A city's marine department checks harbour walls, outfalls and wrecks, and helps in searches. Divers are slow to arrange and can't stay long at depth. It has asked our workshop, which builds marine equipment to order, for one tethered underwater camera vehicle, driven by propellers and steered from a boat or quay.

The pilot must be able to dive, hover, run ahead and astern, turn on the spot, and look up and down a wall. Dives last two hours, in salt or fresh water, often dark and silty. If commands stop, the vehicle must come up by itself. The crew will haul it in by its tether and grab it by its stern.

The customer already has the deck battery and 80 m of tether: two 4 mm² power cores, a data pair and a video coax, each 4 mm across. At the vehicle's end they lie in a 20 mm wrap, and can be fitted with any connector. The department services the vehicle itself with hand tools.

| Need | Target or limit |
|---|---|
| Quantity | 1 a year |
| Depth, tightness | 60 m of sea, IP68 |
| Supply | 48 V; 350 W at the vehicle in steady use |
| Dive | 2 h without a pause to cool |
| Stowage, tether led out | crate, inside 800 x 600 x 500 mm |
| Mass in air | 15 kg at most |
| Pull on the tether | 120 N, upward or astern |
| Lift at the stern end | 120 N |
| View | 20° up and down, held |
| Trim at rest, salt and fresh water | within 5° of level |
| Commands lost | rises unaided |
| Reaching the electronics | 15 minutes on deck |
| Bought parts, material and outside work | €6,000 |

**Design reasoning**

**What depth, buoyancy and a single build ask for**

Sixty metres of sea press with 1,025 × 9.81 × 60 = 0.60 MPa. The vehicle must weigh almost what it displaces, so 15 kg also caps its volume at about 14.6 litres, and every dense piece costs float. I therefore use plastics wherever neither heat nor high stress calls for metal. One vehicle pays for no mould, so pieces come from pipe, plate, bar or channel, or are printed in nylon powder.

**Six fixed propellers and no sideways thrust**

With six motors I can set four at angles in the horizontal plane and two upright, one on each side. That gives sideways thrust, but only two motors lift, and tilting the view needs a mechanism behind the window. Instead, four stand upright at the corners, 384 mm apart lengthwise and 462 mm across, and two drive ahead, 398 mm apart. Tilting the whole vehicle then tilts the view.

A 63 mm propeller at 3,300 rpm, with an assumed thrust coefficient of 0.2, gives 0.2 × 1,025 × 55² × 0.063⁴ = 10 N. That makes 40 N of lift, 20 N ahead, 40 × 0.192 = 7.7 N m of pitch and 10 × 0.398 = 4 N m of yaw. On paper that serves every movement asked for; the thrust, ahead and astern, is to be measured in a tank.

**One thruster, made six times**

Ready-made deep thrusters would take much of the €6,000. A flooded motor is simple, but silt reaches its bearings. I choose a bought brushed 24 V motor in a dry acetal pod, with no gearing. It is rated at 0.1 N m; the propeller should need about 0.09. At 2 A it takes 48 W and gives 0.1 × 346 = 35 W, so 13 W must leave through the pod. The bore is 32.2 mm round a 32 mm motor, to keep the air gap thin.

The sea pushes the 4 mm shaft inward with 0.6 × 12.6 = 8 N, and I allow another 13 N for the propeller, a third over its 10 N. The motor's bearings have end play and shouldn't take this. A 686 ball bearing in the pod's nose does, held both ways on a turned sleeve. Outside the pressure seal, a stainless coupler carries the propeller shaft.

The duct is PVC pressure pipe skimmed to a 3 mm wall. Three aluminium channels carry it from a printed holder, and the blade tips clear it by about 1.7 mm. Two keys take the motor's torque from pod to holder. A two-piece saddle grips the holder with four M6 screws; its halves meet after 0.6 mm, which limits the squeeze.

**A housing that sheds heat**

A PVC housing would be cheap, but the converter loses 8% of 331 W, or 26 W, for two hours. The housing is anodised aluminium, 120 mm across, turned down to a 3 mm wall between its ends. It collapses near 2 × 69,000 / 0.89 × (3/115)³ = 2.75 MPa. A 6 mm tray of pure aluminium carries the converter and leads its heat into the wetted rear cap, at about 1 K/W along the plate; the joints add to that.

Both end pieces are plugs with two radial O-rings, which need no screw preload. The window is 15 mm acrylic. Even if it were carried only at its rim, it would see 1.26 × 0.6 × (50/15)² = 8.4 MPa.

**Curved sides as the frame**

Two 8 mm polypropylene shells carry everything. Flat plates would need stiffeners. Bent through 80°, each shell stands 36 mm deep and stiffens itself, for one hot bend over a form. Two 32 mm aluminium tubes join the shells in line with the upright thrusters, so that each of those four is screwed into a tube's end. Polypropylene yokes hold the housing at bow and stern.

**Floats that also hold the lamps**

Foam rated for depth is costly. Two lengths of 75 x 4.5 PVC pressure pipe displace 1.93 litres each, and collapse near 2 × 3,000 / 0.86 × (4.5/70.5)³ = 1.8 MPa when new. Creep may bring that to about 1.2 MPa, still twice the working pressure. A single pipe of the same volume would be 106 mm across. With the tether's elbow above it the vehicle would stand about 566 mm high, too much for the crate. Two pipes leave room for the elbow between them. A lamp sits in each front end.

Fresh water takes 0.25 to 0.3 kg of lift from a vehicle of 10 to 12 litres. Four stainless trim weights weigh about 0.3 kg in water and come off for it. The floats can then slide 30 mm aft in their clips to restore the trim.

**Where the tether pulls**

The tether's wrap is potted into a printed elbow whose bead lies in a split collar, so that no plug carries the pull. The collar stands on both arches, 103 mm apart. An upward 120 N at the elbow's mouth acts 222 mm behind the front arch, so the rear one takes 120 × 222 / 103 = 259 N. That bends its beam with 76 MPa at the bolt holes, and the elbow's bare wall with 12 MPa. Hauling astern bends the clamp's web with about 8 MPa and the elbow's wall with 10 MPa.

Behind the housing a 20 mm aluminium pipe leads to a dry pot with the tether's socket. A 120 N lift there bends the pipe with 120 × 153 / 597 = 31 MPa.

**Power and leads**

The tether, fuse, switch and plugs come to about 0.82 Ω. At full thrust 8 A leave 41 V, and a converter makes a steady 24 V from it. One board drives all motors and limits each to 3.2 A. When the supply sags below 30 V it lowers that limit. Every lead ends in a plug on the rear cap, and its conductors pass through moulded contacts, so a flooded pod can't flood the housing.

**Building and opening it**

The housing goes between its yokes first, then come shells, cross tubes, welded arches, thrusters and floats. The electronics are wired on the bench to the rear cap and go in last. For service, nine plugs and three screws come off, and cap and tray draw out astern; the frame stays whole.

**Check against the brief**

- **Depth, IP68:** the main walls hold by calculation; tightness is to be tested under vacuum and pressure.
- **Supply:** not shown yet; six motors, lamps and logic take 305 W, or 331 W before the converter. That is only 5% under 350 W and rests on an estimated propeller torque, so the current must be measured, and the drivers' steady limit lowered if it is over. With every motor at its limit the peak is about 520 W.
- **Two hours:** to be tested. I estimate a 35 K rise in the motors.
- **Crate:** met; about 700 mm long over the loop of tether cores, 541 wide and 430 high.
- **Mass:** the budget is 10 kg, within a range of 8 to 12; to be weighed.
- **Tether pull:** the beam's 76 MPa is a third of its alloy's 240 MPa yield. Welding softens the arches' corners and feet, which must still be calculated; the potting is to be proof-pulled.
- **Stern lift:** the pipe's 31 MPa is far below its yield of 240 MPa; the pot's screwed neck is to be tested.
- **View:** to be tested. With an estimated 41 mm between the centres of buoyancy and mass, 20° needs 98 × 0.041 × sin 20° = 1.4 N m of the 7.7 available.
- **Trim:** to be tested; estimates are 3° bow up in the sea and 1° in fresh water.
- **Rising unaided:** not met yet. The motors are to stop 0.5 s after the last command, but the spare lift is only about 1 N. The copper of the two power cores alone weighs 8 × (8.9 − 1.0) = 63 g a metre in water, so less than 2 m of hanging tether cancels that lift. Before release, small pressure-proof floats along the tether, which the model doesn't show yet, must carry slightly more than its weight in fresh water, at the cost of more drag in a current; they have to be sized on the weighed tether, and the ascent tested from full depth.
- **Access in 15 minutes:** to be tested, like all other service, with the department's hand tools.
- **€6,000:** not costed; parts, material and outside work must be priced before release. Bought motors, one thruster design, PVC pipe and the absence of moulds serve it.

Three weak spots stay open. Nothing drives the vehicle sideways. A cross current of 0.2 m/s on 60 m of 10 mm tether drags with about 15 N, its floats add to that, and the vehicle has only 20 N ahead to hold its share. The department has still to say what current it works in; a stronger one needs stronger thrusters. And the six shaft seals wear, so they need regular changing, at an interval that a run in silty water must set.

design.py (build123d, millimetres) builds the pieces and their assembly, and ends with product, the parts list, where each made piece names the folder of its shop programs. Its other words: bodies: what moves as one, the first standing still; joins: how the copies of a body hold; joints: a tree, each at 0 in the pose drawn; cables: drawn only; order: each copy with the way it comes from, and how far; show: about six seconds of the product at work; yearly: how many are made in a year; spec: the ratings, loads, sizes and flows of such a product; drives: what moves each axis; tools: tool points with their payload; balances: it walks, flies, swims or balances. Part 1 of 3:

FILE: design.py
"""Tethered inspection ROV for 60 m: two curved shells, six ducted thrusters, a pressure housing and two floats. The bow is toward -x, port toward -y."""

from math import acos, asin, atan, copysign, cos, degrees, hypot, pi, radians, sin, sqrt, tan

from build123d import *


PORT, STARBOARD = -1, 1
SIDES = (PORT, STARBOARD)
LEAD_IN = 0.5
CLEAR = {2: 2.4, 3: 3.4, 4: 4.5, 5: 5.5, 6: 6.6}  # clearance holes
PITCH = {2: 0.4, 3: 0.5, 4: 0.7, 5: 0.8, 6: 1}  # ISO coarse threads
WASHER = {4: (4.3, 9, 0.8), 5: (5.3, 10, 1), 6: (6.4, 12, 1.6)}  # ISO 7089: bore, outside, thickness
DRILL_POINT = 118

# Shells: angles rise from level, about each shell's own axis
SHELL_R, SHELL_T, SHELL_L = 160, 8, 444
SHELL_INSIDE = SHELL_R - SHELL_T
SHELL_LOW, SHELL_HIGH = -24, 56
SHELL_Y, SHELL_Z = 26, SHELL_R * sin(radians(-SHELL_LOW))
SHELL_CORNER, SHELL_CORNER_R = (42, 50), 30  # cut back along the length and round the arc
OPENING_L, OPENING_LOW, OPENING_HIGH, OPENING_R = 208, -9, 17, 4
LEAD_HOLE = 17  # passes a lead's plug
LEAD_CLIP_X, LEAD_CLIP_ANGLE, LEAD_CLIP, LEAD_CLIP_PILOT = (-150, -70, 10), 28, (7.5, 8, 1, 9), (1.7, 6)  # eye, width, foot, screw to eye

# Where the thrusters stand
UPRIGHT_X, UPRIGHT_Y, FRONT_Z, REAR_Z = 192, 231, 133, 105
SIDE_X, SIDE_R, SIDE_ANGLE, SIDE_TWIST = 87, 233, 42, 22

# Saddles. Here and in the thruster, z runs from the saddle's middle toward the duct, and y toward the shell
SADDLE_D, SADDLE_BORE, SADDLE_L = 77, 68, 60
SADDLE_GAP = 0.6  # the screws draw it shut, which limits the squeeze on the pod holder
LUG_D, LUG_X, LUG_Z, LUG_CAP, LUG_BASE, LUG_WEB = 17, 43, 19, 14, 18, 5
LUG_ROOT, LUG_BLEND = 33, 8  # the lugs flare into the barrel
NUT_POCKET, NUT_FLOOR = 10.4, 6
BOSS_D, BOSS_Y, KEY_L, KEY_W, KEY_H = 36, 43, 30, 12, 2.5
MOUNT_SEAT_D, MOUNT_SEAT_Y = 12.6, 39.5
BEAD_Z, BEAD_W, BEAD_H = -13, 4, 1
COLLAR_D, SPIGOT_D, SPIGOT_L, PEG_X = 44, 16, 7, 15
COLLAR_CORE_D, COLLAR_CORE_CIRCLE, COLLAR_FLOOR = 11, 28, 5  # four pockets toward the shell lighten the long collars
PRINT_PLAY = 0.4

# Cross tubes
TUBE_D, TUBE_WALL = 32, 1.5
TUBE_SEAT_D, TUBE_SEAT_T, TUBE_SEAT_FLOOR = 44, 4, 1.5
TUBE_END_R = SHELL_INSIDE - TUBE_SEAT_FLOOR
INSERT_D, INSERT_L, INSERT_Y, INSERT_THREAD, INSERT_DRILLED = 28.6, 38, 150, 20, 24
TUBE_PIN_D, TUBE_PIN_AT, DRAIN_D = 4, 32, 4

# Duct, stays and pod holder
DUCT_D, DUCT_L, DUCT_WALL, DUCT_MOUTH, DUCT_TAPER = 75, 58, 3, 160, 3.2
STAYS, STAY_W, STAY_H, STAY_WALL, STAY_L = 3, 12, 2.5, 1.2, 210
RIVET_D, RIVET_HOLE, RIVETS_AT = 2.5, 2.6, (7, 51)  # down the stay from the duct's mouth, clear of the blades
RIVET_GRIP = STAY_WALL + DUCT_WALL + 0.1  # the inner head bears on the bore with its rim
STAY_SCREWS_AT, STAY_PILOT, STAY_SCREW_ROOM = (155, 179), (1.7, 5.8), 4.8
STAY_HOLES = {RIVET_HOLE: RIVETS_AT, CLEAR[2]: STAY_SCREWS_AT}
HOLDER_D, HOLDER_BORE, HOLDER_LOW, HOLDER_TOP = 62, 58, -24, 33
BAND_BORE, BAND_TOP, SLEEVE_D, SLEEVE_BORE, FIN_W, FIN_TOP, RIB_W = 61.6, 12, 44.4, 40.4, 20, 16, 5

# Pod
POD_D, POD_NOSE, POD_R = 42, 77, 4
POD_NECK, POD_STEP, POD_END, POD_BORE = 40, 30, -23.2, 34
POD_KEY_L, KEYSEAT_W, KEYSEAT_D, KEYSEAT_DEPTH = 3, 4, 16, 1.6  # two keys on the holder's sleeve, in seats cut by a Woodruff cutter 16 x 4
POD_FIT, POD_FIT_FROM = 32.2, -3  # close round the motor, whose heat goes through the wall to the sea
POD_LAND, POD_LAND_END, POD_THREAD, POD_THREAD_END = 36, -16, 35, -7  # M35 x 1
SEAL_D, SEAL_W = 16, 7  # pressure seal 4 x 16 x 7
BEARING_BORE, BEARING_RACE, BEARING_D, BEARING_W, BEARING_SEAT = 6, 8.2, 13, 5, 12.94  # bearing 686
SEAT_RING_D, SEAT_RING_W, SEAT_RING_T, SEAT_RING_LAND = 13.6, 1.3, 1, 1  # snap ring SB 13 on the bearing's outer ring
CIRCLIP_GROOVE_D, CIRCLIP_GROOVE_W, CIRCLIP_LAND, CIRCLIP_T = 16.8, 1.3, 1.2, 1  # DIN 472 for a bore of 16, with 0.2 more play for the seal
CIRCLIP_GROOVE = (POD_NOSE - CIRCLIP_LAND - CIRCLIP_GROOVE_W, POD_NOSE - CIRCLIP_LAND)
SEAL_Z = CIRCLIP_GROOVE[0] - SEAL_W
SEAT_GROOVE = (SEAL_Z - SEAT_RING_LAND - CIRCLIP_GROOVE_W, SEAL_Z - SEAT_RING_LAND)
BEARING_Z = SEAT_GROOVE[1] - SEAT_RING_T - BEARING_W
MOTOR_D, MOTOR_L, MOTOR_FACE, PILOT_D, PILOT_H = 32, 62, 54, 10, 2
MOTOR_SCREWS, MOTOR_SEAT_D, MOTOR_SEAT, MOTOR_SCREW_L = 26, 6.2, 6.5, 20
CAP_D, CAP_T, CAP_SPIGOT, CAP_TIP, CAP_POCKET, CAP_FLOOR = 44, 5, 35.9, 15.5, 29, 5
SPANNER_CIRCLE, SPANNER_ANGLE, SPANNER_D, SPANNER_DEPTH = 36, 45, 4.2, 3  # for a face spanner with 4 mm pins
CAP_GROOVE, CAP_GROOVE_D, CAP_RELIEF, CAP_RELIEF_D = (2.4, 5.2), 32.8, (7.5, 9.5), 33.4  # O-ring 32 x 2
GLAND_THREAD, GLAND_THREAD_L, GLAND_FLATS, GLAND_L = 8, 10, 11, 14  # M8 x 1
LEAD_D, TAILS_D, SIGNAL_D, FAN_WIRE_D = 4.5, 3.2, 3.5, 1.3

# Shaft line
SHAFT_D, SHAFT_FLAT, MOTOR_FLAT_L, NOTCH_L = 4, 0.5, 7, 4
SEAL_RAMP_L, SEAL_RAMP = 2, 20  # leads the seal's lip onto the motor's shaft and off its flat
COUPLER_D, COUPLER_L, COUPLER_Z, COUPLER_BORE, SET_SCREW_AT = 10, 16, 78, 4.02, 4
THRUST_D, THRUST_BACK, THRUST_JOURNAL, THRUST_L = 9, -4, 5.99, 6.7  # the thrust sleeve, from its shoulder
THRUST_SHOULDER_D, THRUST_SHOULDER_H, THRUST_SCREW_L = 7.6, 0.4, 2.5
THRUST_RING_D, THRUST_RING_W, THRUST_RING_T, THRUST_GROOVE_W = 5.7, 1, 0.7, 0.8  # snap ring SW 6 on the bearing's inner ring
THRUST_GROOVE = (BEARING_W + THRUST_RING_T - THRUST_GROOVE_W, BEARING_W + THRUST_RING_T)
SHAFT_Z = COUPLER_Z + COUPLER_L / 2
NOTCH_AT = COUPLER_L / 2 - SET_SCREW_AT
SHAFT_L, SHAFT_THREAD = 68, 10
PROP_D, PROP_PITCH, PROP_Z, HUB_D, HUB_L = 63, 52, 132, 12, 14
BLADE = [(4, 11, 3), (12, 16, 2.6), (20, 20, 2.2), (27, 19, 1.9), (32, 10, 1.6)]  # radius, chord, thickness
DRIVE_PIN_D, DRIVE_PIN_HOLE, DRIVE_PIN_L, DRIVE_PIN_Z = 1.5, 1.6, 8, 133.5  # shut in by the hub

# Pressure housing
HOUSING_Z, HOUSING_D, HOUSING_WALL = 205, 120, 4
WAIST_D, WAIST_FROM, WAIST_RAMP = 118, 17, 3  # turned down between its ends; it collapses at 27 bar
HOUSING_FRONT, HOUSING_REAR, RIM_T = -125, 119, 14
HOUSING_L = HOUSING_REAR - HOUSING_FRONT - 2 * RIM_T
LAND_D, LAND_L, PLUG_D, PLUG_L = 113, 30, 112.8, 28
MOUTH_D, MOUTH_L, RAMP_L, STEP_D, STEP_L = 114.4, 10.4, 2.6, 114.2, 10  # the O-rings pass the lock screws' holes untouched, and climb a ramp of 15 degrees
PLUG_GROOVES, GROOVE_W, GROOVE_D = (13, 20), 3.6, 108.2  # O-rings 108 x 3
SKIRT_BORE, SKIRT_L, REAR_POCKET, REAR_FLOOR, REAR_FACE_D, REAR_BEVEL = 103, 16, 88, 11, 94, 8
RELIEF_D, RELIEF_W, RELIEF_ARC = 102, 12, 90  # lightens the rear cap between its lock screws
PRY_D, PRY_H, PRY_Z, PRY_DEPTH, PRY_ANGLE = 25, 4, -RIM_T - 1, 6, 120  # two slots under each rim, to lever it out of the tube
LOCK_SCREWS, LOCK_AT, LOCK_THREAD, LOCK_SINK = 3, 7, 8.2, 9
BLEED_X, BLEED_D, BLEED_HEAD = -10, 5, (9.5, 2.75)  # the screw in the tube's port side
BLEED_PITCH, BLEED_L, BLEED_SEAT_D, BLEED_SEAT = 0.5, 4, 10.5, 0.3  # M5 x 0.5 on a spot face
WINDOW_D, WINDOW_T, WINDOW_SEAT, WINDOW_CLEAR = 100, 15, 100.8, 80
FACE_GROOVE, FACE_GROOVE_DEPTH = (86, 94), 2.3  # O-ring 87 x 3
YOKE_D, YOKE_BORE, YOKE_T, YOKE_BLEND = 126, 90, 15, 14
ARM_W, ARM_SLOPE, PAD_DEPTH, PAD_ANGLES = 28, 13, 20, (37, 54)
FLUTES, FLUTE_PITCH, FLUTE_W, FLUTE_DEPTH, FLUTE_SPAN = 3, 8, 4, 1.5, (70, 104)  # between the ribs along each arm
REAR_YOKE_D, REAR_YOKE_BORE, REAR_ARM_SLOPE, REAR_PAD_ANGLES, REAR_PAD_BLEND = 138, 120.3, 31, (19, 34), 5
YOKE_SCREWS, YOKE_CIRCLE, YOKE_SEAT_D, YOKE_SEAT, YOKE_THREAD = 6, 110, 9.6, 3.3, 9
PAD_SCREWS, REAR_PAD_SCREWS = (41, 50), (22, 30)
PAD_INSERT_D, PAD_INSERT_L, PAD_HOLE_DEPTH = 5.6, 8, 10  # the hole for heat-set inserts M4 of 6.3 over the knurl
ENTRY_CIRCLE, FITTING_THREAD, FITTING_FLATS = 74, 10, 14  # M10 x 1 for sockets, depth sensor and vent
ENTRIES = {"lamp": 42, "side": 73, "front": 104, "rear": 135, "sensor": 165}  # from the top, on each side
CONNECTOR_BARREL, CONNECTOR_H, CONNECTOR_L, CONNECTOR_TAIL = 12, 14, 34, 7  # the leads' sockets and plugs

# Tail. Its three joints are plug fits with two radial O-rings each, which seal with no preload; screws keep them from turning
TAIL_UP, TAIL_L, TAIL_D, TAIL_BORE = 20, 114, 20, 14
TAIL_LAND, TAIL_SPIGOT_D, TAIL_SPIGOT_L, TAIL_RAMP_L, TAIL_RAMP = 20, 19.9, 11, 1.5, 30
TAIL_MOUTH = TAIL_LAND + 2 * TAIL_RAMP_L * tan(radians(TAIL_RAMP))
TAIL_GROOVES, TAIL_GROOVE_W, TAIL_GROOVE_D = (2.2, 6.5), 2.8, 16.8  # O-rings 16 x 2, squeezed 18%
TAIL_FLANGE_D, TAIL_FLANGE_W, TAIL_FLANGE_T, TAIL_SCREWS, TAIL_THREAD = 48, 30, 5.5, (35, 16), 6.8  # four M4 into the rear cap
TAIL_COLLAR, TAIL_COLLAR_L, POT_SCREWS, POT_THREAD = 31.8, 12, 3, 5.7  # M3 through the pot's neck, outside the O-rings
POT_D, POT_TIP, POT_CONE, POT_L = 68, 30, 34, 53
POT_NECK_D, POT_NECK_BORE, POT_SINK = 42, 32, 6.8
POT_NECK_END = POT_CONE * (POT_NECK_D - POT_TIP) / (POT_D - POT_TIP)
POT_BORE, POT_FLOOR_D, POT_FLOOR, POT_STRAIGHT = 62, 34, 12, 17
LID_T, LID_R, LID_SPIGOT, LID_SPIGOT_L, LID_SOCKET_UP = 6, 3, 61.9, 6, 14
BOOT_D, BOOT_L, BOOT_TAIL, BOOT_TIE_AT = 24, 50, 18, 46
BOOT_BARREL, BOOT_H, BOOT_FLANGE, BOOT_FLANGE_T, BOOT_SCREWS, LID_THREAD = 20, 18, 30, 3, 22, 7.8  # the tether's socket, on four M3

# Electronics: heights from the housing's axis
TRAY_T, TRAY_Z, TRAY_FRONT, TRAY_W, TRAY_WIDE_TO, TRAY_NECK, TRAY_NECK_FROM = 6, -26, -78, 72, 66, 44, 84
TRAY_REAR, TRAY_FLANGE, TRAY_SCREW_Y, TRAY_SCREW_UP, TRAY_THREAD = HOUSING_REAR - REAR_FLOOR, 33, 12, 23, 6.7
TRAY_EAR, TRAY_WINDOW, TRAY_WINDOW_X = 11, (54, 46), -32
TRAY_TOP = TRAY_Z + TRAY_T
BOARD_L, BOARD_W, BOARD_T, BOARD_X, BOARD_R, BOARD_HOLE, SPACER_L = 116, 100, 1.6, -10, 3, 3.2, 20
BOARD_HOLES = [(x, y) for x in (-52, 40) for y in (-42, 42)]
BOARD_Z = TRAY_TOP + SPACER_L
CONVERTER, CONVERTER_X, CONVERTER_HOLES, TERMINAL_L = (58, 61, 13), 30, (48.3, 50.8), 6  # half brick
MODEM, MODEM_X, MODEM_HOLES = (40, 78, 13), -36, 60
BRACKET_T, BRACKET_X, BRACKET_W, BRACKET_FOOT, BRACKET_H, BRACKET_SCREW, BRACKET_EYE = 2, -82, 40, 20, 53, (13, 12), 20
BRACKET_Z = TRAY_Z - BRACKET_T
FAN_W, FAN_T, FAN_HOLES, FAN_Z, FAN_NOTCH = 30, 7, 24, 32, 26
CAMERA_W, CAMERA_HOLES, CAMERA_POST, CAMERA_L = 32, 28, 5, 26
SOCKETS = {"rear": 13.5, "front": 23.8, "side": 34.1, "lamp": 44.4}  # along the board's rear edge, on each side
SMALL_PLUG, POWER_PLUG = (9, 7.2, 9, 11), (15.6, 8.4, 17, 9)  # width, height, socket's depth, plug's length
POWER_PINS_X, POWER_PITCH, POWER_PIN_HOLE = BOARD_L / 2 - 16.4, 7.2, 2.7  # XT60PW
SIGNAL_PLUG, SENSOR_SOCKET, MODEM_SOCKET, FAN_SOCKET = (12.4, 5.8, 7, 3), (16, -43), (-50, 26), (-34, 34)  # JST XH
SENSE_PLUG, SENSE_AT = (5.9, 4.5, 6, 3), (-38, 26)  # JST PH, so that the tether's voltage fits no 5 V socket
IMU, IMU_AT = (21, 16, 4), (-42, -24)

# Arches and floats
ARCH_X, ARCH_TOP, ARCH_HALF, ARCH_LEAN = (-79, 24), 297, 96, 22
CHANNEL_W, CHANNEL_H, CHANNEL_WALL = 25, 12, 2
ARCH_MITRE, LEG_L, LEG_CUT = (90 - ARCH_LEAN) / 2, 114, 45
FOOT_T, FOOT_W, FOOT_ANGLE, FOOT_TOE, FOOT_WIDE_TO, TAB_W, TAB_L = 3, 30, 37, 18, 20, 20.6, 30
FOOT_BEND, FOOT_SLIT = FOOT_ANGLE - ARCH_LEAN, (10, 3)
FLOAT_D, FLOAT_L, FLOAT_FRONT, FLOAT_Y, FLOAT_Z, FLOAT_END_R = 75, 502, -293, 62, 365, 2
FLOAT_WALL = 4.5  # PVC pressure pipe 75 x 4.5, which collapses at 18 bar when new and at 12 after creep
FLOAT_PLUG_D, FLOAT_SPIGOT_L, FLOAT_FLANGE = 65.9, 14, 4  # the spigot is turned 0.1 under its own pipe's measured bore
FLOAT_PLUG_FLOOR, FLOAT_PLUG_BORE, FLOAT_PLUG_BOSS = 8, 59, 20
FLOAT_PLUG_L = FLOAT_FLANGE + FLOAT_SPIGOT_L
LAMP_D, LAMP_L, LAMP_LENS, LAMP_RECESS, CUP_BORE = 66, 24, 58, 6, 68
LAMP_NECK_D, LAMP_NECK_L, LAMP_THREAD, LAMP_STEM = 18, 28, 8, 16  # M8 x 1
INLINE_PLUG, INLINE_AT = (5.6, 3.6, 11, 8), 60  # joins the lamp's tails to its socket's, and passes the 6.9 core of M8 x 1
CUP_DEPTH = LAMP_RECESS + LAMP_L + LAMP_NECK_L
FLOAT_PIPE_L = FLOAT_L - CUP_DEPTH - 2 * FLOAT_FLANGE
CLIP_L, CLIP_W, CLIP_BASE, CLIP_STEP, CLIP_RIB, CLIP_TOP = 24, 84, 60, -42, 3, 15  # heights from the float's axis
CLIP_LUG, CLIP_LUG_H, CLIP_SCREW_Y, CLIP_PILOT, CLIP_SEAT_D, CLIP_FLOOR = 97, 12, 44, 2.3, 11, 14
STRAP_T, STRAP_EAR, STRAP_GAP = 3, 4, 1

# Tether guide
GUIDE_D, GUIDE_WALL, GUIDE_R, GUIDE_RISE, GUIDE_DROP = 25, 2, 60, 70, 8
GUIDE_AT, GUIDE_STEM, GUIDE_END = (52, 310), 72, 2
GUIDE_RIBS, GUIDE_RIB_PITCH, GUIDE_RIB_W, GUIDE_RIB_H = 8, 7, 3, 0.7
GRIP_D, GRIP_FROM, GRIP_L, GRIP_SLIT = 35, 6, 36, 1
GRIP_BOLT_Y, GRIP_EAR, GRIP_EAR_W, GRIP_NUT_POCKET = 22, 8, 14, (8.4, 4)
GRIP_BASE, GRIP_SCREW_Y, GRIP_WEB, GRIP_SPAR, GRIP_KNEE = (24, 48, 8), 17, 14, 8, (-16, 34)
STOP_D, STOP_L = 29, 6  # the bead that takes the tether's pull
TIE_AT, TIE_W, TIE_T, TIE_LEAD_Y = 61, 3.6, 1, (GUIDE_D + LEAD_D) / 2
TETHER_D, CORE_D, CORE_AT, TETHER_DROP = 20, 4, 2.1, 18
LOOP_TIE_AT, LOOP_TIE_TAIL = (260, -52, 224), 24
WRAP_L, LAY = 420, 120  # the 80 m tether is cut short after one lay of its bare cores

# Trim weights: forward, under the floats' overhang. Each bolts to two neighbours in a row of holes
WEIGHT, WEIGHT_HOLES, WEIGHT_ANGLES = (55, 20, 10), 24, (-15, -6)
WEIGHT_ROW, WEIGHT_X = (-172, -148, -124), -160
FLOAT_TRIM = 30  # for fresh water the weights come off, and the floats slide this far aft in their clips


def rod(d, z0, z1, mode=Mode.ADD):
    """A cylinder on the z axis of each current location."""
    with Locations((0, 0, (z0 + z1) / 2)):
        Cylinder(d / 2, abs(z1 - z0), mode=mode)


def bore(d, z0, z1):
    rod(d, z0, z1, Mode.SUBTRACT)


def ring(inner, outer, z0, z1, mode=Mode.ADD):
    with BuildSketch(Plane.XY.offset(z0)) as face:
        Circle(outer / 2)
        Circle(inner / 2, mode=Mode.SUBTRACT)
    extrude(face.sketch, z1 - z0, mode=mode)


def hexagon(flats, z0, z1, mode=Mode.ADD):
    with BuildSketch(Plane.XY.offset(z0)) as face:
        RegularPolygon(flats / 2, 6, major_radius=False)
    extrude(face.sketch, z1 - z0, mode=mode)


def rims(part, *where):
    """The circular edges round the z axis at each (diameter, z)."""
    circles = [e for e in part.edges().filter_by(GeomType.CIRCLE) if hypot(e.arc_center.X, e.arc_center.Y) < 0.01]
    return [e for e in circles for d, z in where if abs(2 * e.radius - d) < 0.01 and abs(e.arc_center.Z - z) < 0.01]


def point(d):
    """Height of a drill's point."""
    return d / 2 / tan(radians(DRILL_POINT / 2))


def drilled(d, depth):
    """A blind hole down from each current location, ending in the drill's point."""
    bore(d, -depth, 0)
    with Locations((0, 0, -depth - point(d) / 2)):
        Cone(0, d / 2, point(d), mode=Mode.SUBTRACT)


def drill_depth(size, thread):
    """Depth of the tap drill for that length of thread."""
    return thread + 2.5 * PITCH[size]


def tapped(size, thread):
    """A blind tapped hole down from each current location."""
    bore(size, -thread, 0)
    drilled(size - PITCH[size], drill_depth(size, thread))


def facing(origin, z_dir, x_dir=None):
    return Plane(origin=origin, z_dir=z_dir, x_dir=x_dir).location


def radial(count, d, z):
    """Places spaced evenly round a cylinder, the first half a step from x, each with its z outward."""
    return [Rot(0, 0, 360 * (k + 0.5) / count) * facing((d / 2, 0, z), (1, 0, 0), (0, 0, 1)) for k in range(count)]


def on_shell(side, x, angle, r=SHELL_R):
    """A place on a shell with its z outward, from the shell's own axis."""
    out = Vector(0, side * cos(radians(angle)), sin(radians(angle)))
    return facing(Vector(x, 0, 0) + out * r, out, (1, 0, 0))


def rise(half):
    """How far a flat face of that half width stands off the inside of a shell."""
    return SHELL_INSIDE - sqrt(SHELL_INSIDE**2 - half**2)


def shell_angle(z):
    return degrees(asin((z - SHELL_Z) / SHELL_R))


# Frame

LEAD_BEND = 18
LEAD_DROP = -HOLDER_LOW + CAP_T + GLAND_L + LEAD_BEND
MOUNTS = [(-UPRIGHT_X, shell_angle(FRONT_Z)), (UPRIGHT_X, shell_angle(REAR_Z)), (SIDE_X, SIDE_ANGLE)]
PEG_HOLES = [(x + way * PEG_X, angle) for x, angle in MOUNTS for way in (-1, 1)]
LEAD_HOLES = [(-UPRIGHT_X, shell_angle(FRONT_Z - LEAD_DROP)), (UPRIGHT_X, shell_angle(REAR_Z - LEAD_DROP))]
YOKE_HOLES = [(x - YOKE_T / 2, angle) for x, angles in ((HOUSING_FRONT, PAD_SCREWS), (HOUSING_REAR - RIM_T, REAR_PAD_SCREWS)) for angle in angles]
FOOT_HOLES = [(x, FOOT_ANGLE) for x in ARCH_X]
WEIGHT_SCREWS = [(WEIGHT_X + way * WEIGHT_HOLES / 2, angle) for angle in WEIGHT_ANGLES for way in (-1, 1)]
WEIGHT_ROWS = [(x, angle) for angle in WEIGHT_ANGLES for x in WEIGHT_ROW]
LEAD_CLIP_HOLES = [(x, LEAD_CLIP_ANGLE) for x in LEAD_CLIP_X]
SHELL_HOLES = {SPIGOT_D: MOUNTS[:2], LEAD_HOLE: LEAD_HOLES, CLEAR[6]: MOUNTS[2:] + PEG_HOLES, CLEAR[5]: FOOT_HOLES + WEIGHT_ROWS, CLEAR[4]: YOKE_HOLES}
SHELL_MID = SHELL_R - SHELL_T / 2


def shell_blank():
    """A shell before it is bent: y runs round the arc from the lower edge."""
    arc = lambda angle: radians(angle - SHELL_LOW) * SHELL_MID
    end, top, (back, up) = SHELL_L / 2, arc(SHELL_HIGH), SHELL_CORNER
    half = [(end - back, 0), (end, up), (end, top - up), (end - back, top)]
    with BuildSketch() as blank:
        Polygon(*half, *[(-x, y) for x, y in reversed(half)], align=None)
        fillet(blank.vertices(), SHELL_CORNER_R)
        with Locations((0, arc((OPENING_LOW + OPENING_HIGH) / 2))):
            RectangleRounded(OPENING_L, arc(OPENING_HIGH) - arc(OPENING_LOW), OPENING_R, mode=Mode.SUBTRACT)
    return blank.sketch


def lead_clip_seats(side):
    """Places on the inside of a shell, with z inward and y down the arc."""
    return [on_shell(side, x, angle, SHELL_INSIDE) * Rot(0, 180, 90 - 90 * side) for x, angle in LEAD_CLIP_HOLES]


def shell(side):
    """A shell about its own axis, which is x."""
    blank, middle = shell_blank().face(), (SHELL_LOW + SHELL_HIGH) / 2

    def radial_sections(wire):
        """An outline of the blank, carried along the shell's radii onto one plane inside it and one outside."""
        def spot(p, far):
            angle = SHELL_LOW + degrees(p.Y / SHELL_MID)
            return on_shell(side, p.X, angle, far / cos(radians(angle - middle))).position

        return [Face(Wire([Spline(*[spot(e @ (k / 6), far) for k in range(7)]) for e in wire.order_edges()])) for far in (SHELL_R / 2, SHELL_R + SHELL_T)]

    outline, opening = radial_sections(blank.outer_wire()), radial_sections(blank.inner_wires()[0])
    with BuildPart() as part:
        with Locations(facing((0, 0, 0), (1, 0, 0), (0, -side, 0))):
            rod(2 * SHELL_R, -SHELL_L, SHELL_L)
            bore(2 * SHELL_INSIDE, -SHELL_L, SHELL_L)
        loft(outline, ruled=True, mode=Mode.INTERSECT)
        loft(opening, ruled=True, mode=Mode.SUBTRACT)
        for d, holes in SHELL_HOLES.items():
            with Locations(*[on_shell(side, x, angle) for x, angle in holes]):
                bore(d, -2 * SHELL_T, 1)
        with Locations(*lead_clip_seats(side)):
            drilled(*LEAD_CLIP_PILOT)
    return part.part


def make_port_shell():
    return shell(PORT)


def make_starboard_shell():
    return shell(STARBOARD)


def cross_tube(z):
    """Along y; its ends are cut to the curve of the shells."""
    with BuildPart() as part:
        with BuildSketch(Plane.XZ):
            Circle(TUBE_D / 2)
            Circle(TUBE_D / 2 - TUBE_WALL, mode=Mode.SUBTRACT)
        extrude(amount=SHELL_Y + SHELL_R, both=True)
        with BuildSketch(Plane.YZ):
            with Locations((0, SHELL_Z - z)):
                SlotCenterToCenter(2 * SHELL_Y, 2 * TUBE_END_R)
        extrude(amount=TUBE_D, both=True, mode=Mode.INTERSECT)
        with Locations(*[facing((0, side * (INSERT_Y - TUBE_PIN_AT), 0), (1, 0, 0)) for side in SIDES]):
            bore(TUBE_PIN_D, -TUBE_D, TUBE_D)
        bore(DRAIN_D, -TUBE_D, TUBE_D)  # lets the water in below and the air out above
    return part.part


def make_front_tube():
    return cross_tube(FRONT_Z)


def make_rear_tube():
    return cross_tube(REAR_Z)


def tube_seat(z):
    """A cup that spreads a cross tube's thin end over the shell. It lies along +y, from above the shell's axis."""
    along_shell = facing((0, 0, SHELL_Z - z), (1, 0, 0))
    with BuildPart() as part:
        with Locations(facing((0, 0, 0), (0, 1, 0))):
            rod(TUBE_D + PRINT_PLAY, 0, SHELL_R)
        with Locations(along_shell):
            bore(2 * TUBE_END_R, -TUBE_SEAT_D, TUBE_SEAT_D)
        with BuildSketch(Plane.XZ):
            Circle(TUBE_SEAT_D / 2)
            Circle((TUBE_D + PRINT_PLAY) / 2, mode=Mode.SUBTRACT)
        extrude(amount=-SHELL_R)
        with Locations(along_shell):
            bore(2 * (SHELL_INSIDE - TUBE_SEAT_T), -TUBE_SEAT_D, TUBE_SEAT_D)
            rod(2 * SHELL_INSIDE, -TUBE_SEAT_D, TUBE_SEAT_D, Mode.INTERSECT)
        with Locations(facing((0, 0, 0), (0, 1, 0))):
            bore(CLEAR[6], 0, SHELL_R)
    return part.part


def make_front_seat():
    return tube_seat(FRONT_Z)


def make_rear_seat():
    return tube_seat(REAR_Z)


def make_tube_insert():
    with BuildPart() as part:
        rod(INSERT_D, -INSERT_L, 0)
        chamfer(rims(part, (INSERT_D, 0), (INSERT_D, -INSERT_L)), 1)
        bore(6, -INSERT_THREAD, 0)
        drilled(6 - PITCH[6], INSERT_DRILLED)
        with Locations(facing((0, 0, -TUBE_PIN_AT), (1, 0, 0))):
            bore(TUBE_PIN_D, -INSERT_D, INSERT_D)
    return part.part


def collar(gap, angle, spigot, turn=0):
    """Fills the gap from a saddle's boss (z = 0) to the curved shell. Two pegs in the shell, and the saddle's key, keep the thruster from turning."""
    pegs = [(-PEG_X, CLEAR[6]), (PEG_X, CLEAR[6])] + [(0, SPIGOT_D)] * spigot
    seat = Rot(0, 0, turn) * Pos(0, 0, gap) * Rot(angle, 0, 0)
    with BuildPart() as part:
        rod(COLLAR_D, 0, gap + COLLAR_D)
        chamfer(rims(part, (COLLAR_D, 0)), 1)
        with Locations(seat * Pos(0, 0, SHELL_R) * Rot(0, 90, 0)):
            bore(2 * SHELL_R, -COLLAR_D, COLLAR_D)
        if gap > 2 * COLLAR_FLOOR:
            with PolarLocations(COLLAR_CORE_CIRCLE / 2, 4, start_angle=45):
                bore(COLLAR_CORE_D, COLLAR_FLOOR, gap + COLLAR_D)
        for x, hole in pegs:
            d = hole - PRINT_PLAY
            with Locations(seat * Pos(x, 0, 0)):
                rod(d, -1, SPIGOT_L - LEAD_IN)
                with Locations((0, 0, SPIGOT_L - LEAD_IN / 2)):
                    Cone(d / 2, d / 2 - LEAD_IN, LEAD_IN)
        Box(2 * COLLAR_D, KEY_W + PRINT_PLAY, 2 * KEY_H + PRINT_PLAY, mode=Mode.SUBTRACT)
        bore(CLEAR[6], 0, gap + COLLAR_D)
    return part.part


def upright_collar(z):
    angle = shell_angle(z)
    return collar(UPRIGHT_Y - BOSS_Y - SHELL_Y - SHELL_R * cos(radians(angle)), angle, spigot=True)


def make_front_collar():
    return upright_collar(FRONT_Z)


def make_rear_collar():
    return upright_collar(REAR_Z)


def make_side_collar():
    return collar(SIDE_R - BOSS_Y - SHELL_R, 0, spigot=False, turn=90)


def make_trim_weight():
    length, width, thickness = WEIGHT
    with BuildPart() as part:
        Box(length, width, thickness, align=(Align.CENTER, Align.CENTER, Align.MAX))
        with GridLocations(WEIGHT_HOLES, 0, 2, 1):
            bore(5, -thickness, 0)
    return part.part


# Thruster

LUGS = [(x, z) for x in (-LUG_X, LUG_X) for z in (-LUG_Z, LUG_Z)]


def saddle_half(way, lug_height):
    """The half of a saddle toward way * y, before its bore."""
    split_face = Plane.XZ.offset(-way * SADDLE_GAP / 2)
    with BuildPart() as part:
        rod(SADDLE_D, -SADDLE_L / 2, SADDLE_L / 2)
        fillet(part.edges().filter_by(GeomType.CIRCLE), 1.5)
        split(bisect_by=split_face, keep=Keep.BOTTOM if way > 0 else Keep.TOP)
        with BuildSketch(split_face) as lugs:
            with GridLocations(0, 2 * LUG_Z, 1, 2):
                SlotCenterToCenter(2 * LUG_X, LUG_D)
            Rectangle(2 * LUG_ROOT, 2 * LUG_Z)
            fillet(lugs.vertices().filter_by(lambda v: abs(v.X) < LUG_X - 1), LUG_BLEND)
        extrude(amount=-way * (lug_height - SADDLE_GAP / 2))
        with BuildSketch(split_face):
            Rectangle(2 * LUG_X, 2 * LUG_Z)
        extrude(amount=-way * LUG_WEB)
        with Locations(*[facing((x, 0, z), (0, way, 0)) for x, z in LUGS]):
            bore(CLEAR[6], 0, lug_height)
    return part.part


def saddle_bore():
    """The bore, with the bead that locates the pod holder."""
    bore(SADDLE_BORE - 2 * BEAD_H, -SADDLE_L / 2, SADDLE_L / 2)
    bore(SADDLE_BORE, BEAD_Z + BEAD_W / 2, SADDLE_L / 2)
    bore(SADDLE_BORE, -SADDLE_L / 2, BEAD_Z - BEAD_W / 2)


def make_saddle_cap():
    half = saddle_half(-1, LUG_CAP)
    with BuildPart() as part:
        add(half)
        saddle_bore()
    return part.part


def make_saddle_base():
    half = saddle_half(1, LUG_BASE)
    with BuildPart() as part:
        add(half)
        with Locations(facing((0, 0, 0), (0, 1, 0), (1, 0, 0))):
            rod(BOSS_D, LUG_BASE, BOSS_Y)
            with Locations((0, 0, BOSS_Y + KEY_H / 2)):
                Box(KEY_L, KEY_W, KEY_H)
            bore(MOUNT_SEAT_D, 0, MOUNT_SEAT_Y)
            bore(CLEAR[6], 0, BOSS_Y + KEY_H)
        with BuildSketch(Plane.XZ.offset(-NUT_FLOOR)):
            with Locations(*LUGS):
                RegularPolygon(NUT_POCKET / 2, 6, major_radius=False, rotation=30)
        extrude(amount=-SADDLE_D, mode=Mode.SUBTRACT)
        with BuildSketch(Plane.XZ.offset(-NUT_FLOOR)):  # the washers slide in under the nuts
            with Locations(*[(x + copysign(LUG_D / 2, x), z) for x, z in LUGS]):
                SlotCenterToCenter(LUG_D, WASHER[6][1] + PRINT_PLAY)
        extrude(amount=-WASHER[6][2] - PRINT_PLAY, mode=Mode.SUBTRACT)
        saddle_bore()
    return part.part


def duct_radius(z):
    return DUCT_D / 2 - (DUCT_MOUTH - z) * tan(radians(DUCT_TAPER))


def stay_seats():
    """Where the stays lie: z down along the stay from the duct's mouth, y outward."""
    return [Rot(0, 0, 360 * k / STAYS) * Pos(0, -DUCT_D / 2, DUCT_MOUTH) * Rot(180 + DUCT_TAPER, 0, 0) for k in range(STAYS)]


def on_stays(spots, y=0):
    """Places that far down each stay and that far out from its back, each with its z outward."""
    return [seat * facing((0, y, z), (0, 1, 0), (1, 0, 0)) for seat in stay_seats() for z in spots]


def make_duct():
    low = DUCT_MOUTH - DUCT_L
    with BuildPart() as part:
        with BuildSketch(Plane.XZ):
            Polygon((duct_radius(low) - DUCT_WALL, low), (duct_radius(low), low), (DUCT_D / 2, DUCT_MOUTH), (DUCT_D / 2 - DUCT_WALL, DUCT_MOUTH), align=None)
        revolve(axis=Axis.Z)
        chamfer(part.edges().filter_by(GeomType.CIRCLE), 0.3)
        with Locations(*on_stays(RIVETS_AT)):
            bore(RIVET_HOLE, -2 * DUCT_WALL, 1)
    return part.part


def channel(width, height, wall):
    """A channel's section: its back on the x axis, open toward +y."""
    with BuildSketch() as section:
        Rectangle(width, height, align=(Align.CENTER, Align.MIN))
        with Locations((0, wall)):
            Rectangle(width - 2 * wall, height, align=(Align.CENTER, Align.MIN), mode=Mode.SUBTRACT)
    return section.sketch


def make_stay():
    section = channel(STAY_W, STAY_H, STAY_WALL)
    with BuildPart() as part:
        extrude(section, STAY_L)
        for d, spots in STAY_HOLES.items():
            with Locations(*[facing((0, 0, z), (0, 1, 0)) for z in spots]):
                bore(d, 0, STAY_WALL)
    return part.part


def make_pod_holder():
    """Its band is a closed hoop on three fins and three ribs; the stays pass under it, and are screwed to the fins."""
    with BuildPart() as part:
        ring(HOLDER_BORE, HOLDER_D, BAND_TOP - 4, HOLDER_TOP)
        ring(BAND_BORE, SADDLE_BORE, HOLDER_LOW, BAND_TOP)
        chamfer(rims(part, (SADDLE_BORE, HOLDER_LOW), (SADDLE_BORE, BAND_TOP)), LEAD_IN)
        ring(SADDLE_BORE - 2 * BEAD_H - PRINT_PLAY, SADDLE_D, BEAD_Z - (BEAD_W + PRINT_PLAY) / 2, BEAD_Z + (BEAD_W + PRINT_PLAY) / 2, Mode.SUBTRACT)
        for width, start, top in ((FIN_W, -90, FIN_TOP), (RIB_W, 90, BAND_TOP)):
            with BuildSketch(Plane.XY.offset(HOLDER_LOW)):
                with PolarLocations(0, STAYS, start_angle=start):
                    Rectangle(HOLDER_D, width, align=(Align.MIN, Align.CENTER))
                Circle(HOLDER_D / 2, mode=Mode.INTERSECT)
            extrude(amount=top - HOLDER_LOW)
        rod(SLEEVE_D, HOLDER_LOW, POD_STEP)
        with BuildSketch(Plane.XY.offset(POD_STEP)):  # the keys take the motor's torque from the pod
            Circle(SLEEVE_D / 2)
            Rectangle(KEYSEAT_W - PRINT_PLAY, HOLDER_D, mode=Mode.INTERSECT)
        extrude(amount=POD_KEY_L)
        chamfer(part.edges(Select.LAST).filter_by(Axis.Y).group_by(Axis.Z)[-1], LEAD_IN)
        bore(SLEEVE_BORE, HOLDER_LOW, POD_STEP + POD_KEY_L)
        with Locations(*stay_seats()):
            Box(STAY_W + PRINT_PLAY, STAY_H + PRINT_PLAY, STAY_L, align=(Align.CENTER, Align.MIN, Align.MIN), mode=Mode.SUBTRACT)
        with Locations(*on_stays(STAY_SCREWS_AT)):
            bore(STAY_PILOT[0], -STAY_PILOT[1], 0)
            bore(STAY_SCREW_ROOM, 0, STAY_W)
    return part.part


KEYSEATS = [(0, way * ((POD_D + KEYSEAT_D) / 2 - KEYSEAT_DEPTH), POD_STEP + POD_KEY_L / 2) for way in (-1, 1)]


def make_pod():
    """A dry cartridge that bears the depth. The motor hangs on the nose; the sea presses the seal onto its shoulder, and the circlip keeps it in on deck."""
    with BuildPart() as part:
        rod(POD_D, POD_STEP, POD_NOSE)
        rod(POD_NECK, POD_END, POD_STEP)
        fillet(rims(part, (POD_D, POD_NOSE)), POD_R)
        bore(POD_FIT, POD_END, MOTOR_FACE)
        bore(POD_BORE, POD_END, POD_FIT_FROM)
        bore(POD_THREAD, POD_END, POD_THREAD_END)
        bore(POD_LAND, POD_END, POD_LAND_END)
        bore(PILOT_D, MOTOR_FACE, POD_NOSE)
        bore(BEARING_SEAT, BEARING_Z, POD_NOSE)
        bore(SEAL_D, SEAL_Z, POD_NOSE)
        bore(SEAT_RING_D, *SEAT_GROOVE)
        bore(CIRCLIP_GROOVE_D, *CIRCLIP_GROOVE)
        chamfer(rims(part, (POD_NECK, POD_END), (POD_LAND, POD_END), (POD_FIT, POD_FIT_FROM), (SEAL_D, POD_NOSE), (BEARING_SEAT, SEAL_Z)), LEAD_IN)
        with GridLocations(MOTOR_SCREWS, 0, 2, 1):
            bore(CLEAR[3], MOTOR_FACE, POD_NOSE)
            bore(MOTOR_SEAT_D, POD_NOSE - MOTOR_SEAT, POD_NOSE)
        with Locations(*[facing(spot, (1, 0, 0)) for spot in KEYSEATS]):
            bore(KEYSEAT_D, -KEYSEAT_W / 2, KEYSEAT_W / 2)
    return part.part


def make_pod_cap():
    """Its flange (z = 0) clamps the holder's sleeve against the pod's step. It screws on round the lead, before the gland is tightened."""
    with BuildPart() as part:
        rod(CAP_D, -CAP_T, 0)
        rod(CAP_SPIGOT, 0, CAP_RELIEF[0])
        rod(CAP_RELIEF_D, *CAP_RELIEF)
        rod(POD_THREAD, CAP_RELIEF[1], CAP_TIP)
        chamfer(rims(part, (CAP_D, -CAP_T), (POD_THREAD, CAP_TIP)), 0.8)
        ring(CAP_GROOVE_D, CAP_D, *CAP_GROOVE, Mode.SUBTRACT)
        bore(CAP_POCKET, CAP_FLOOR, CAP_TIP)
        with PolarLocations(SPANNER_CIRCLE / 2, 2, start_angle=SPANNER_ANGLE):
            bore(SPANNER_D, -CAP_T, SPANNER_DEPTH - CAP_T)
        bore(GLAND_THREAD, -CAP_T, CAP_FLOOR)
    return part.part


THRUST_SCREWS = [Rot(0, 0, angle) * facing((THRUST_D / 2, 0, (THRUST_BACK - THRUST_SHOULDER_H) / 2), (1, 0, 0)) for angle in (0, 90)]


def make_thrust_sleeve():
    """Locates the bearing on the motor's shaft both ways. The bearing takes the propeller's 13 N and the sea's 8 N, of the 110 N that it may; the armature floats in its end play."""
    with BuildPart() as part:
        rod(THRUST_D, THRUST_BACK, -THRUST_SHOULDER_H)
        rod(THRUST_SHOULDER_D, -THRUST_SHOULDER_H, 0)
        rod(THRUST_JOURNAL, 0, THRUST_L)
        ring(THRUST_RING_D, THRUST_D, *THRUST_GROOVE, Mode.SUBTRACT)
        bore(COUPLER_BORE, THRUST_BACK, THRUST_L)
        chamfer(rims(part, (THRUST_JOURNAL, THRUST_L), (THRUST_D, THRUST_BACK), (COUPLER_BORE, THRUST_BACK)), 0.3)
        with Locations(*THRUST_SCREWS):
            bore(2, -THRUST_D / 2, 0)
    return part.part


def make_coupler():
    with BuildPart() as part:
        ring(COUPLER_BORE, COUPLER_D, 0, COUPLER_L)
        chamfer(part.edges().filter_by(GeomType.CIRCLE), 0.3)
        with Locations(*[facing((0, 0, z), (1, 0, 0)) for z in (SET_SCREW_AT, COUPLER_L - SET_SCREW_AT)]):
            bore(3, 0, COUPLER_D)
    return part.part


def shaft_flat(z0, z1):
    with Locations((SHAFT_D - SHAFT_FLAT, 0, (z0 + z1) / 2)):
        Box(SHAFT_D, SHAFT_D, z1 - z0, mode=Mode.SUBTRACT)


def make_propeller_shaft():
    with BuildPart() as part:
        rod(SHAFT_D, 0, SHAFT_L)
        chamfer(part.edges().filter_by(GeomType.CIRCLE), LEAD_IN)
        shaft_flat(NOTCH_AT - NOTCH_L / 2, NOTCH_AT + NOTCH_L / 2)
        with Locations(facing((0, 0, DRIVE_PIN_Z - SHAFT_Z), (1, 0, 0))):
            bore(DRIVE_PIN_HOLE, -SHAFT_D, SHAFT_D)
    return part.part


def propeller(hand):
    """Two blades of constant pitch, with symmetric sections, since it works both ways. Either face of the hub takes the drive pin."""
    with BuildPart() as part:
        for way in (-1, 1):
            for r, chord, thickness in BLADE:
                with BuildSketch(Plane(origin=(0, way * r, HUB_L / 2), x_dir=(-way, 0, 0), z_dir=(0, way, 0))):
                    Ellipse(chord / 2, thickness / 2, rotation=hand * degrees(atan(PROP_PITCH / (2 * pi * r))))
            loft()
        rod(PROP_D, 0, HUB_L, Mode.INTERSECT)
        rod(HUB_D, 0, HUB_L)
        chamfer(rims(part, (HUB_D, 0), (HUB_D, HUB_L)), 0.8)
        bore(SHAFT_D + 0.3, 0, HUB_L)
        with Locations((0, 0, 0), (0, 0, HUB_L)):
            Box(DRIVE_PIN_L + PRINT_PLAY, DRIVE_PIN_D + PRINT_PLAY, 2 * (DRIVE_PIN_Z - PROP_Z) + DRIVE_PIN_D, mode=Mode.SUBTRACT)
    return part.part


def make_right_propeller():
    return propeller(1)


def make_left_propeller():
    return propeller(-1)


# Pressure housing. The end pieces have their outer face at z = 0, their plug toward -z, and x upward

PLUG_END = -RIM_T - PLUG_L


def on_rear_cap(side, name):
    angle = radians(ENTRIES[name])
    return ENTRY_CIRCLE / 2 * cos(angle), -side * ENTRY_CIRCLE / 2 * sin(angle)


ENTRY_HOLES = [on_rear_cap(side, name) for side in SIDES for name in ENTRIES]
PRY_SLOTS = [place.position for place in PolarLocations((HOUSING_D + PRY_D) / 2 - PRY_DEPTH, 2, start_angle=PRY_ANGLE)]
TRAY_HOLES = [(TRAY_Z + TRAY_SCREW_UP, side * TRAY_SCREW_Y) for side in SIDES]
TAIL_HOLES = [(way * TAIL_SCREWS[0] / 2, side * TAIL_SCREWS[1] / 2) for way in (-1, 1) for side in SIDES]
BOOT_HOLES = [(way * BOOT_SCREWS / 2, side * BOOT_SCREWS / 2) for way in (-1, 1) for side in SIDES]
POT_LOCKS = radial(POT_SCREWS, POT_NECK_D, -TAIL_COLLAR_L / 2)
TAIL_LOCKS = radial(POT_SCREWS, TAIL_COLLAR, TAIL_L - TAIL_COLLAR_L / 2)
BLEED = facing((0, WAIST_D / 2 - BLEED_SEAT, BLEED_X - (HOUSING_FRONT + HOUSING_REAR) / 2), (0, 1, 0))


def reliefs():
    """The arcs along which the rear cap is lightened."""
    return [Edge.make_circle((RELIEF_D - RELIEF_W) / 2, start_angle=-RELIEF_ARC / 2, end_angle=RELIEF_ARC / 2).rotate(Axis.Z, 360 * k / LOCK_SCREWS) for k in range(LOCK_SCREWS)]


def tail_land(depth):
    """The bore for a spigot of the tail, down from each current location, with the ramp for its O-rings."""
    bore(TAIL_LAND, -depth, 0)
    with Locations((0, 0, -TAIL_RAMP_L / 2)):
        Cone(TAIL_LAND / 2, TAIL_MOUTH / 2, TAIL_RAMP_L, mode=Mode.SUBTRACT)


def tail_spigot(z, way):
    """A spigot from z toward way * z, with its O-ring grooves."""
    rod(TAIL_SPIGOT_D, z, z + way * TAIL_SPIGOT_L)
    for at in TAIL_GROOVES:
        ring(TAIL_GROOVE_D, TAIL_LAND, z + way * at, z + way * (at + TAIL_GROOVE_W), Mode.SUBTRACT)

def make_housing_tube():
    """The bow is toward -z."""
    end = HOUSING_L / 2
    waist = end - WAIST_FROM
    with BuildPart() as part:
        ring(HOUSING_D - 2 * HOUSING_WALL, HOUSING_D, -end, end)
        with BuildSketch(Plane.XZ):
            Polygon((HOUSING_D / 2, -waist), (HOUSING_D / 2, waist), (WAIST_D / 2, waist - WAIST_RAMP), (WAIST_D / 2, WAIST_RAMP - waist), align=None)
        revolve(axis=Axis.Z, mode=Mode.SUBTRACT)
        for way in (-1, 1):
            bore(LAND_D, way * end, way * (end - LAND_L))
            bore(MOUTH_D, way * end, way * (end - MOUTH_L))
            with Locations(facing((0, 0, way * (end - MOUTH_L - RAMP_L / 2)), (0, 0, way), (1, 0, 0))):
                Cone(LAND_D / 2, MOUTH_D / 2, RAMP_L, mode=Mode.SUBTRACT)
            chamfer(rims(part, (MOUTH_D, way * end), (HOUSING_D, way * end)), LEAD_IN)
        with Locations(*radial(LOCK_SCREWS, HOUSING_D, LOCK_AT - end)):
            CounterSinkHole(CLEAR[4] / 2, LOCK_SINK / 2, 2 * HOUSING_WALL, 90)
        with Locations(*radial(LOCK_SCREWS, HOUSING_D, end - LOCK_AT)):
            bore(CLEAR[4], -2 * HOUSING_WALL, 1)
        with Locations(BLEED):
            bore(BLEED_SEAT_D, 0, 1)
            bore(BLEED_D, -HOUSING_WALL, 0)
    return part.part


def housing_end():
    """What port flange and rear cap share: rim, plug, O-ring grooves, pry slots and the lock screws' holes."""
    with BuildPart() as part:
        rod(HOUSING_D, -RIM_T, 0)
        rod(STEP_D, -RIM_T - STEP_L, -RIM_T)
        rod(PLUG_D, PLUG_END, -RIM_T)
        bore(SKIRT_BORE, PLUG_END, PLUG_END + SKIRT_L)
        chamfer(rims(part, (PLUG_D, PLUG_END)), 1)
        chamfer(rims(part, (HOUSING_D, 0), (HOUSING_D, -RIM_T), (SKIRT_BORE, PLUG_END)), LEAD_IN)
        for at in PLUG_GROOVES:
            ring(GROOVE_D, HOUSING_D, -RIM_T - at - GROOVE_W, -RIM_T - at, Mode.SUBTRACT)
        with Locations(*PRY_SLOTS):
            bore(PRY_D, PRY_Z, PRY_Z + PRY_H)
        with Locations(*radial(LOCK_SCREWS, STEP_D, -RIM_T - LOCK_AT)):
            tapped(4, LOCK_THREAD)
    return part.part


def make_port_flange():
    end = housing_end()
    with BuildPart() as part:
        add(end)
        bore(WINDOW_CLEAR, PLUG_END, 0)
        bore(WINDOW_SEAT, -WINDOW_T, 0)
        chamfer(rims(part, (WINDOW_SEAT, 0)), LEAD_IN)
        ring(*FACE_GROOVE, -WINDOW_T - FACE_GROOVE_DEPTH, -WINDOW_T, Mode.SUBTRACT)
        with PolarLocations(YOKE_CIRCLE / 2, YOKE_SCREWS, start_angle=30):
            tapped(4, YOKE_THREAD)
    return part.part


def make_rear_cap():
    """With the nine plugs off and its three screws out, it draws astern with tail and tray, and the frame stays whole."""
    end = housing_end()
    with BuildPart() as part:
        add(end)
        with BuildSketch(Plane.XZ):
            Polygon((REAR_FACE_D / 2, 0), (HOUSING_D / 2, -REAR_BEVEL), (HOUSING_D / 2, 0), align=None)
        revolve(axis=Axis.Z, mode=Mode.SUBTRACT)
        bore(REAR_POCKET, PLUG_END, -REAR_FLOOR)
        with BuildSketch(Plane.XY.offset(-REAR_FLOOR)):
            for arc in reliefs():
                SlotArc(arc, RELIEF_W)
        extrude(amount=PLUG_END + REAR_FLOOR, mode=Mode.SUBTRACT)
        with Locations(*ENTRY_HOLES):
            bore(FITTING_THREAD, -REAR_FLOOR, 0)
        with Locations((TAIL_UP, 0)):
            tail_land(REAR_FLOOR)
            with Locations(*TAIL_HOLES):
                tapped(4, TAIL_THREAD)
        with Locations(*[facing((x, y, -REAR_FLOOR), (0, 0, -1)) for x, y in TRAY_HOLES]):
            tapped(4, TRAY_THREAD)
    return part.part


def make_window():
    with BuildPart() as part:
        rod(WINDOW_D, -WINDOW_T, 0)
        chamfer(part.edges().filter_by(GeomType.CIRCLE), 1)
    return part.part


def on_yoke(side, angle, r):
    """A point round a shell's axis, in the yoke's plane."""
    return Vector(SHELL_Z - HOUSING_Z + r * sin(radians(angle)), side * (SHELL_Y + r * cos(radians(angle))), 0)


def pad_holes(angles):
    """The inserts' holes in the yoke's feet, each with its z outward."""
    return [facing(on_yoke(side, angle, SHELL_INSIDE) + Vector(0, 0, YOKE_T / 2), on_yoke(side, angle, 1) - on_yoke(side, angle, 0), (0, 0, 1)) for side in SIDES for angle in angles]


def yoke_outline(d, slope, pad):
    with BuildSketch() as outline:
        for side in SIDES:
            Rectangle(SHELL_Y + SHELL_R, ARM_W, rotation=side * (90 + slope), align=(Align.MIN, Align.CENTER))
            Polygon(*[tuple(on_yoke(side, angle, r))[:2] for angle, r in zip((*pad, *pad[::-1]), (SHELL_INSIDE - PAD_DEPTH,) * 2 + (SHELL_R,) * 2)][::side], align=None)
        with Locations((SHELL_Z - HOUSING_Z, 0)):
            SlotCenterToCenter(2 * SHELL_Y, 2 * SHELL_INSIDE, rotation=90, mode=Mode.INTERSECT)
        Circle(d / 2)
        fillet(outline.vertices().filter_by(lambda v: abs(hypot(v.X, v.Y) - d / 2) < 0.01 and abs(v.Y) > ARM_W), YOKE_BLEND)
    return outline.sketch


def flutes():
    """Where each flute in the yoke's arms starts and ends."""
    across = [(k - (FLUTES - 1) / 2) * FLUTE_PITCH for k in range(FLUTES)]
    return [[Vector(r, y).rotate(Axis.Z, side * (90 + ARM_SLOPE)) for r in FLUTE_SPAN] for side in SIDES for y in across]


def make_yoke():
    """Carries the housing's bow between the shells, and keeps the window in."""
    outline = yoke_outline(YOKE_D, ARM_SLOPE, PAD_ANGLES)
    with BuildPart() as part:
        extrude(outline, YOKE_T)
        bore(YOKE_BORE, 0, YOKE_T)
        chamfer(rims(part, (YOKE_BORE, YOKE_T)), 1.5)
        with BuildSketch(Plane.XY.offset(YOKE_T)):
            for start, end in flutes():
                SlotCenterPoint((start + end) / 2, end, FLUTE_W)
        extrude(amount=-FLUTE_DEPTH, mode=Mode.SUBTRACT)
        with PolarLocations(YOKE_CIRCLE / 2, YOKE_SCREWS, start_angle=30):
            bore(CLEAR[4], 0, YOKE_T)
            bore(YOKE_SEAT_D, YOKE_T - YOKE_SEAT, YOKE_T)
        with Locations(*pad_holes(PAD_SCREWS)):
            drilled(PAD_INSERT_D, PAD_HOLE_DEPTH)
    return part.part


REAR_LOCKS = radial(LOCK_SCREWS, REAR_YOKE_D, YOKE_T - LOCK_AT)


def rear_yoke_outline():
    """Its arms pass under the side thrusters' nuts, and end flush with their feet."""
    plain, (low, high) = yoke_outline(REAR_YOKE_D, REAR_ARM_SLOPE, REAR_PAD_ANGLES), REAR_PAD_ANGLES
    with BuildSketch() as outline:
        add(plain)
        for side in SIDES:
            Polygon(*[tuple(on_yoke(side, angle, r))[:2] for angle, r in ((low, 0), (low, SHELL_R), (0, SHELL_R))][::-side], align=None, mode=Mode.SUBTRACT)
            fillet(outline.vertices().sort_by_distance(on_yoke(side, high, SHELL_INSIDE - PAD_DEPTH))[0], REAR_PAD_BLEND)
    return outline.sketch


def make_rear_yoke():
    """Lies round the tube's end, and so leaves the rear cap and its sockets free. The cap's three screws pass through it."""
    outline = rear_yoke_outline()
    with BuildPart() as part:
        extrude(outline, YOKE_T)
        bore(REAR_YOKE_BORE, 0, YOKE_T)
        chamfer(rims(part, (REAR_YOKE_BORE, YOKE_T)), LEAD_IN)
        with Locations(*REAR_LOCKS):
            bore(CLEAR[4], REAR_YOKE_BORE - REAR_YOKE_D, 1)
        with Locations(*pad_holes(REAR_PAD_SCREWS)):
            drilled(PAD_INSERT_D, PAD_HOLE_DEPTH)
    return part.part


def make_tail_pipe():
    """Leads the tails of the tether's socket from the splice pot into the housing. Its flange bears on the rear cap at z = 0."""
    with BuildPart() as part:
        with BuildSketch():
            Circle(TAIL_FLANGE_D / 2)
            Rectangle(2 * TAIL_FLANGE_D, TAIL_FLANGE_W, mode=Mode.INTERSECT)
            with Locations(*TAIL_HOLES):
                Circle(CLEAR[4] / 2, mode=Mode.SUBTRACT)
        extrude(amount=TAIL_FLANGE_T)
        rod(TAIL_D, 0, TAIL_L)
        rod(TAIL_COLLAR, TAIL_L - TAIL_COLLAR_L, TAIL_L)
        tail_spigot(0, -1)
        tail_spigot(TAIL_L, 1)
        bore(TAIL_BORE, -TAIL_SPIGOT_L, TAIL_L + TAIL_SPIGOT_L)
        chamfer(rims(part, (TAIL_COLLAR, TAIL_L), *[(d, z) for d in (TAIL_SPIGOT_D, TAIL_BORE) for z in (-TAIL_SPIGOT_L, TAIL_L + TAIL_SPIGOT_L)]), LEAD_IN)
        with Locations(*TAIL_LOCKS):
            tapped(3, POT_THREAD)
    return part.part


def make_splice_pot():
    """A dry chamber whose lid carries the tether's socket. The sea presses it onto the tail pipe's collar at z = 0, and the screws in its neck take twist and pull."""
    with BuildPart() as part:
        with BuildSketch(Plane.XZ):
            Polygon((POT_NECK_BORE / 2, -TAIL_COLLAR_L), (POT_NECK_D / 2, -TAIL_COLLAR_L), (POT_NECK_D / 2, POT_NECK_END), (POT_D / 2, POT_CONE), (POT_D / 2, POT_L),
                    (POT_BORE / 2, POT_L), (POT_BORE / 2, POT_L - POT_STRAIGHT), (POT_FLOOR_D / 2, POT_FLOOR), (0, POT_FLOOR), (0, 0), (POT_NECK_BORE / 2, 0), align=None)
        revolve(axis=Axis.Z)
        chamfer(rims(part, (POT_BORE, POT_L), (POT_NECK_BORE, -TAIL_COLLAR_L), (POT_NECK_D, -TAIL_COLLAR_L)), LEAD_IN)
        with Locations(Rot(180, 0, 0)):
            tail_land(POT_FLOOR)
        with Locations(*POT_LOCKS):
            CounterSinkHole(CLEAR[3] / 2, POT_SINK / 2, POT_NECK_D - POT_NECK_BORE, 90)
    return part.part


def make_pot_lid():
    with BuildPart() as part:
        rod(POT_D, 0, LID_T)
        rod(LID_SPIGOT, -LID_SPIGOT_L, 0)
        fillet(rims(part, (POT_D, LID_T)), LID_R)
        chamfer(rims(part, (LID_SPIGOT, -LID_SPIGOT_L)), LEAD_IN)
        with Locations((LID_SOCKET_UP, 0, LID_T)):
            tail_land(LID_T + LID_SPIGOT_L)
            with Locations(*BOOT_HOLES):
                tapped(3, LID_THREAD)
    return part.part


# Electronics

CONVERTER_SCREWS = [(CONVERTER_X + a * CONVERTER_HOLES[0] / 2, b * CONVERTER_HOLES[1] / 2) for a in (-1, 1) for b in SIDES]
MODEM_SCREWS = [(MODEM_X, side * MODEM_HOLES / 2) for side in SIDES]
BRACKET_SCREWS = [(BRACKET_X + BRACKET_SCREW[0], side * BRACKET_SCREW[1]) for side in SIDES]
SPACERS = [(BOARD_X + x, y) for x, y in BOARD_HOLES]
CAMERA_SCREWS = [(a * CAMERA_HOLES / 2, b * CAMERA_HOLES / 2) for a in SIDES for b in (-1, 1)]
FAN_SCREWS = [(side * FAN_HOLES / 2, FAN_Z - FAN_HOLES / 2) for side in SIDES]
BRACKET_HOLES = {BRACKET_EYE: [(0, 0)], FAN_NOTCH: [(0, FAN_Z)], CLEAR[2]: CAMERA_SCREWS, CLEAR[3]: FAN_SCREWS}  # across and up from the housing's axis


def angle_section(foot, height, t):
    """An L bent at an inside radius of t, its outer corner at the origin of the XZ plane and its foot along x."""
    inner = t if foot > 0 else -t
    with BuildSketch(Plane.XZ) as section:
        Polygon((0, 0), (foot, 0), (foot, t), (inner, t), (inner, height), (0, height), align=None)
        fillet(section.vertices().sort_by_distance((inner, t, 0))[0], t)
        fillet(section.vertices().sort_by_distance((0, 0, 0))[0], 2 * t)
    return section.sketch
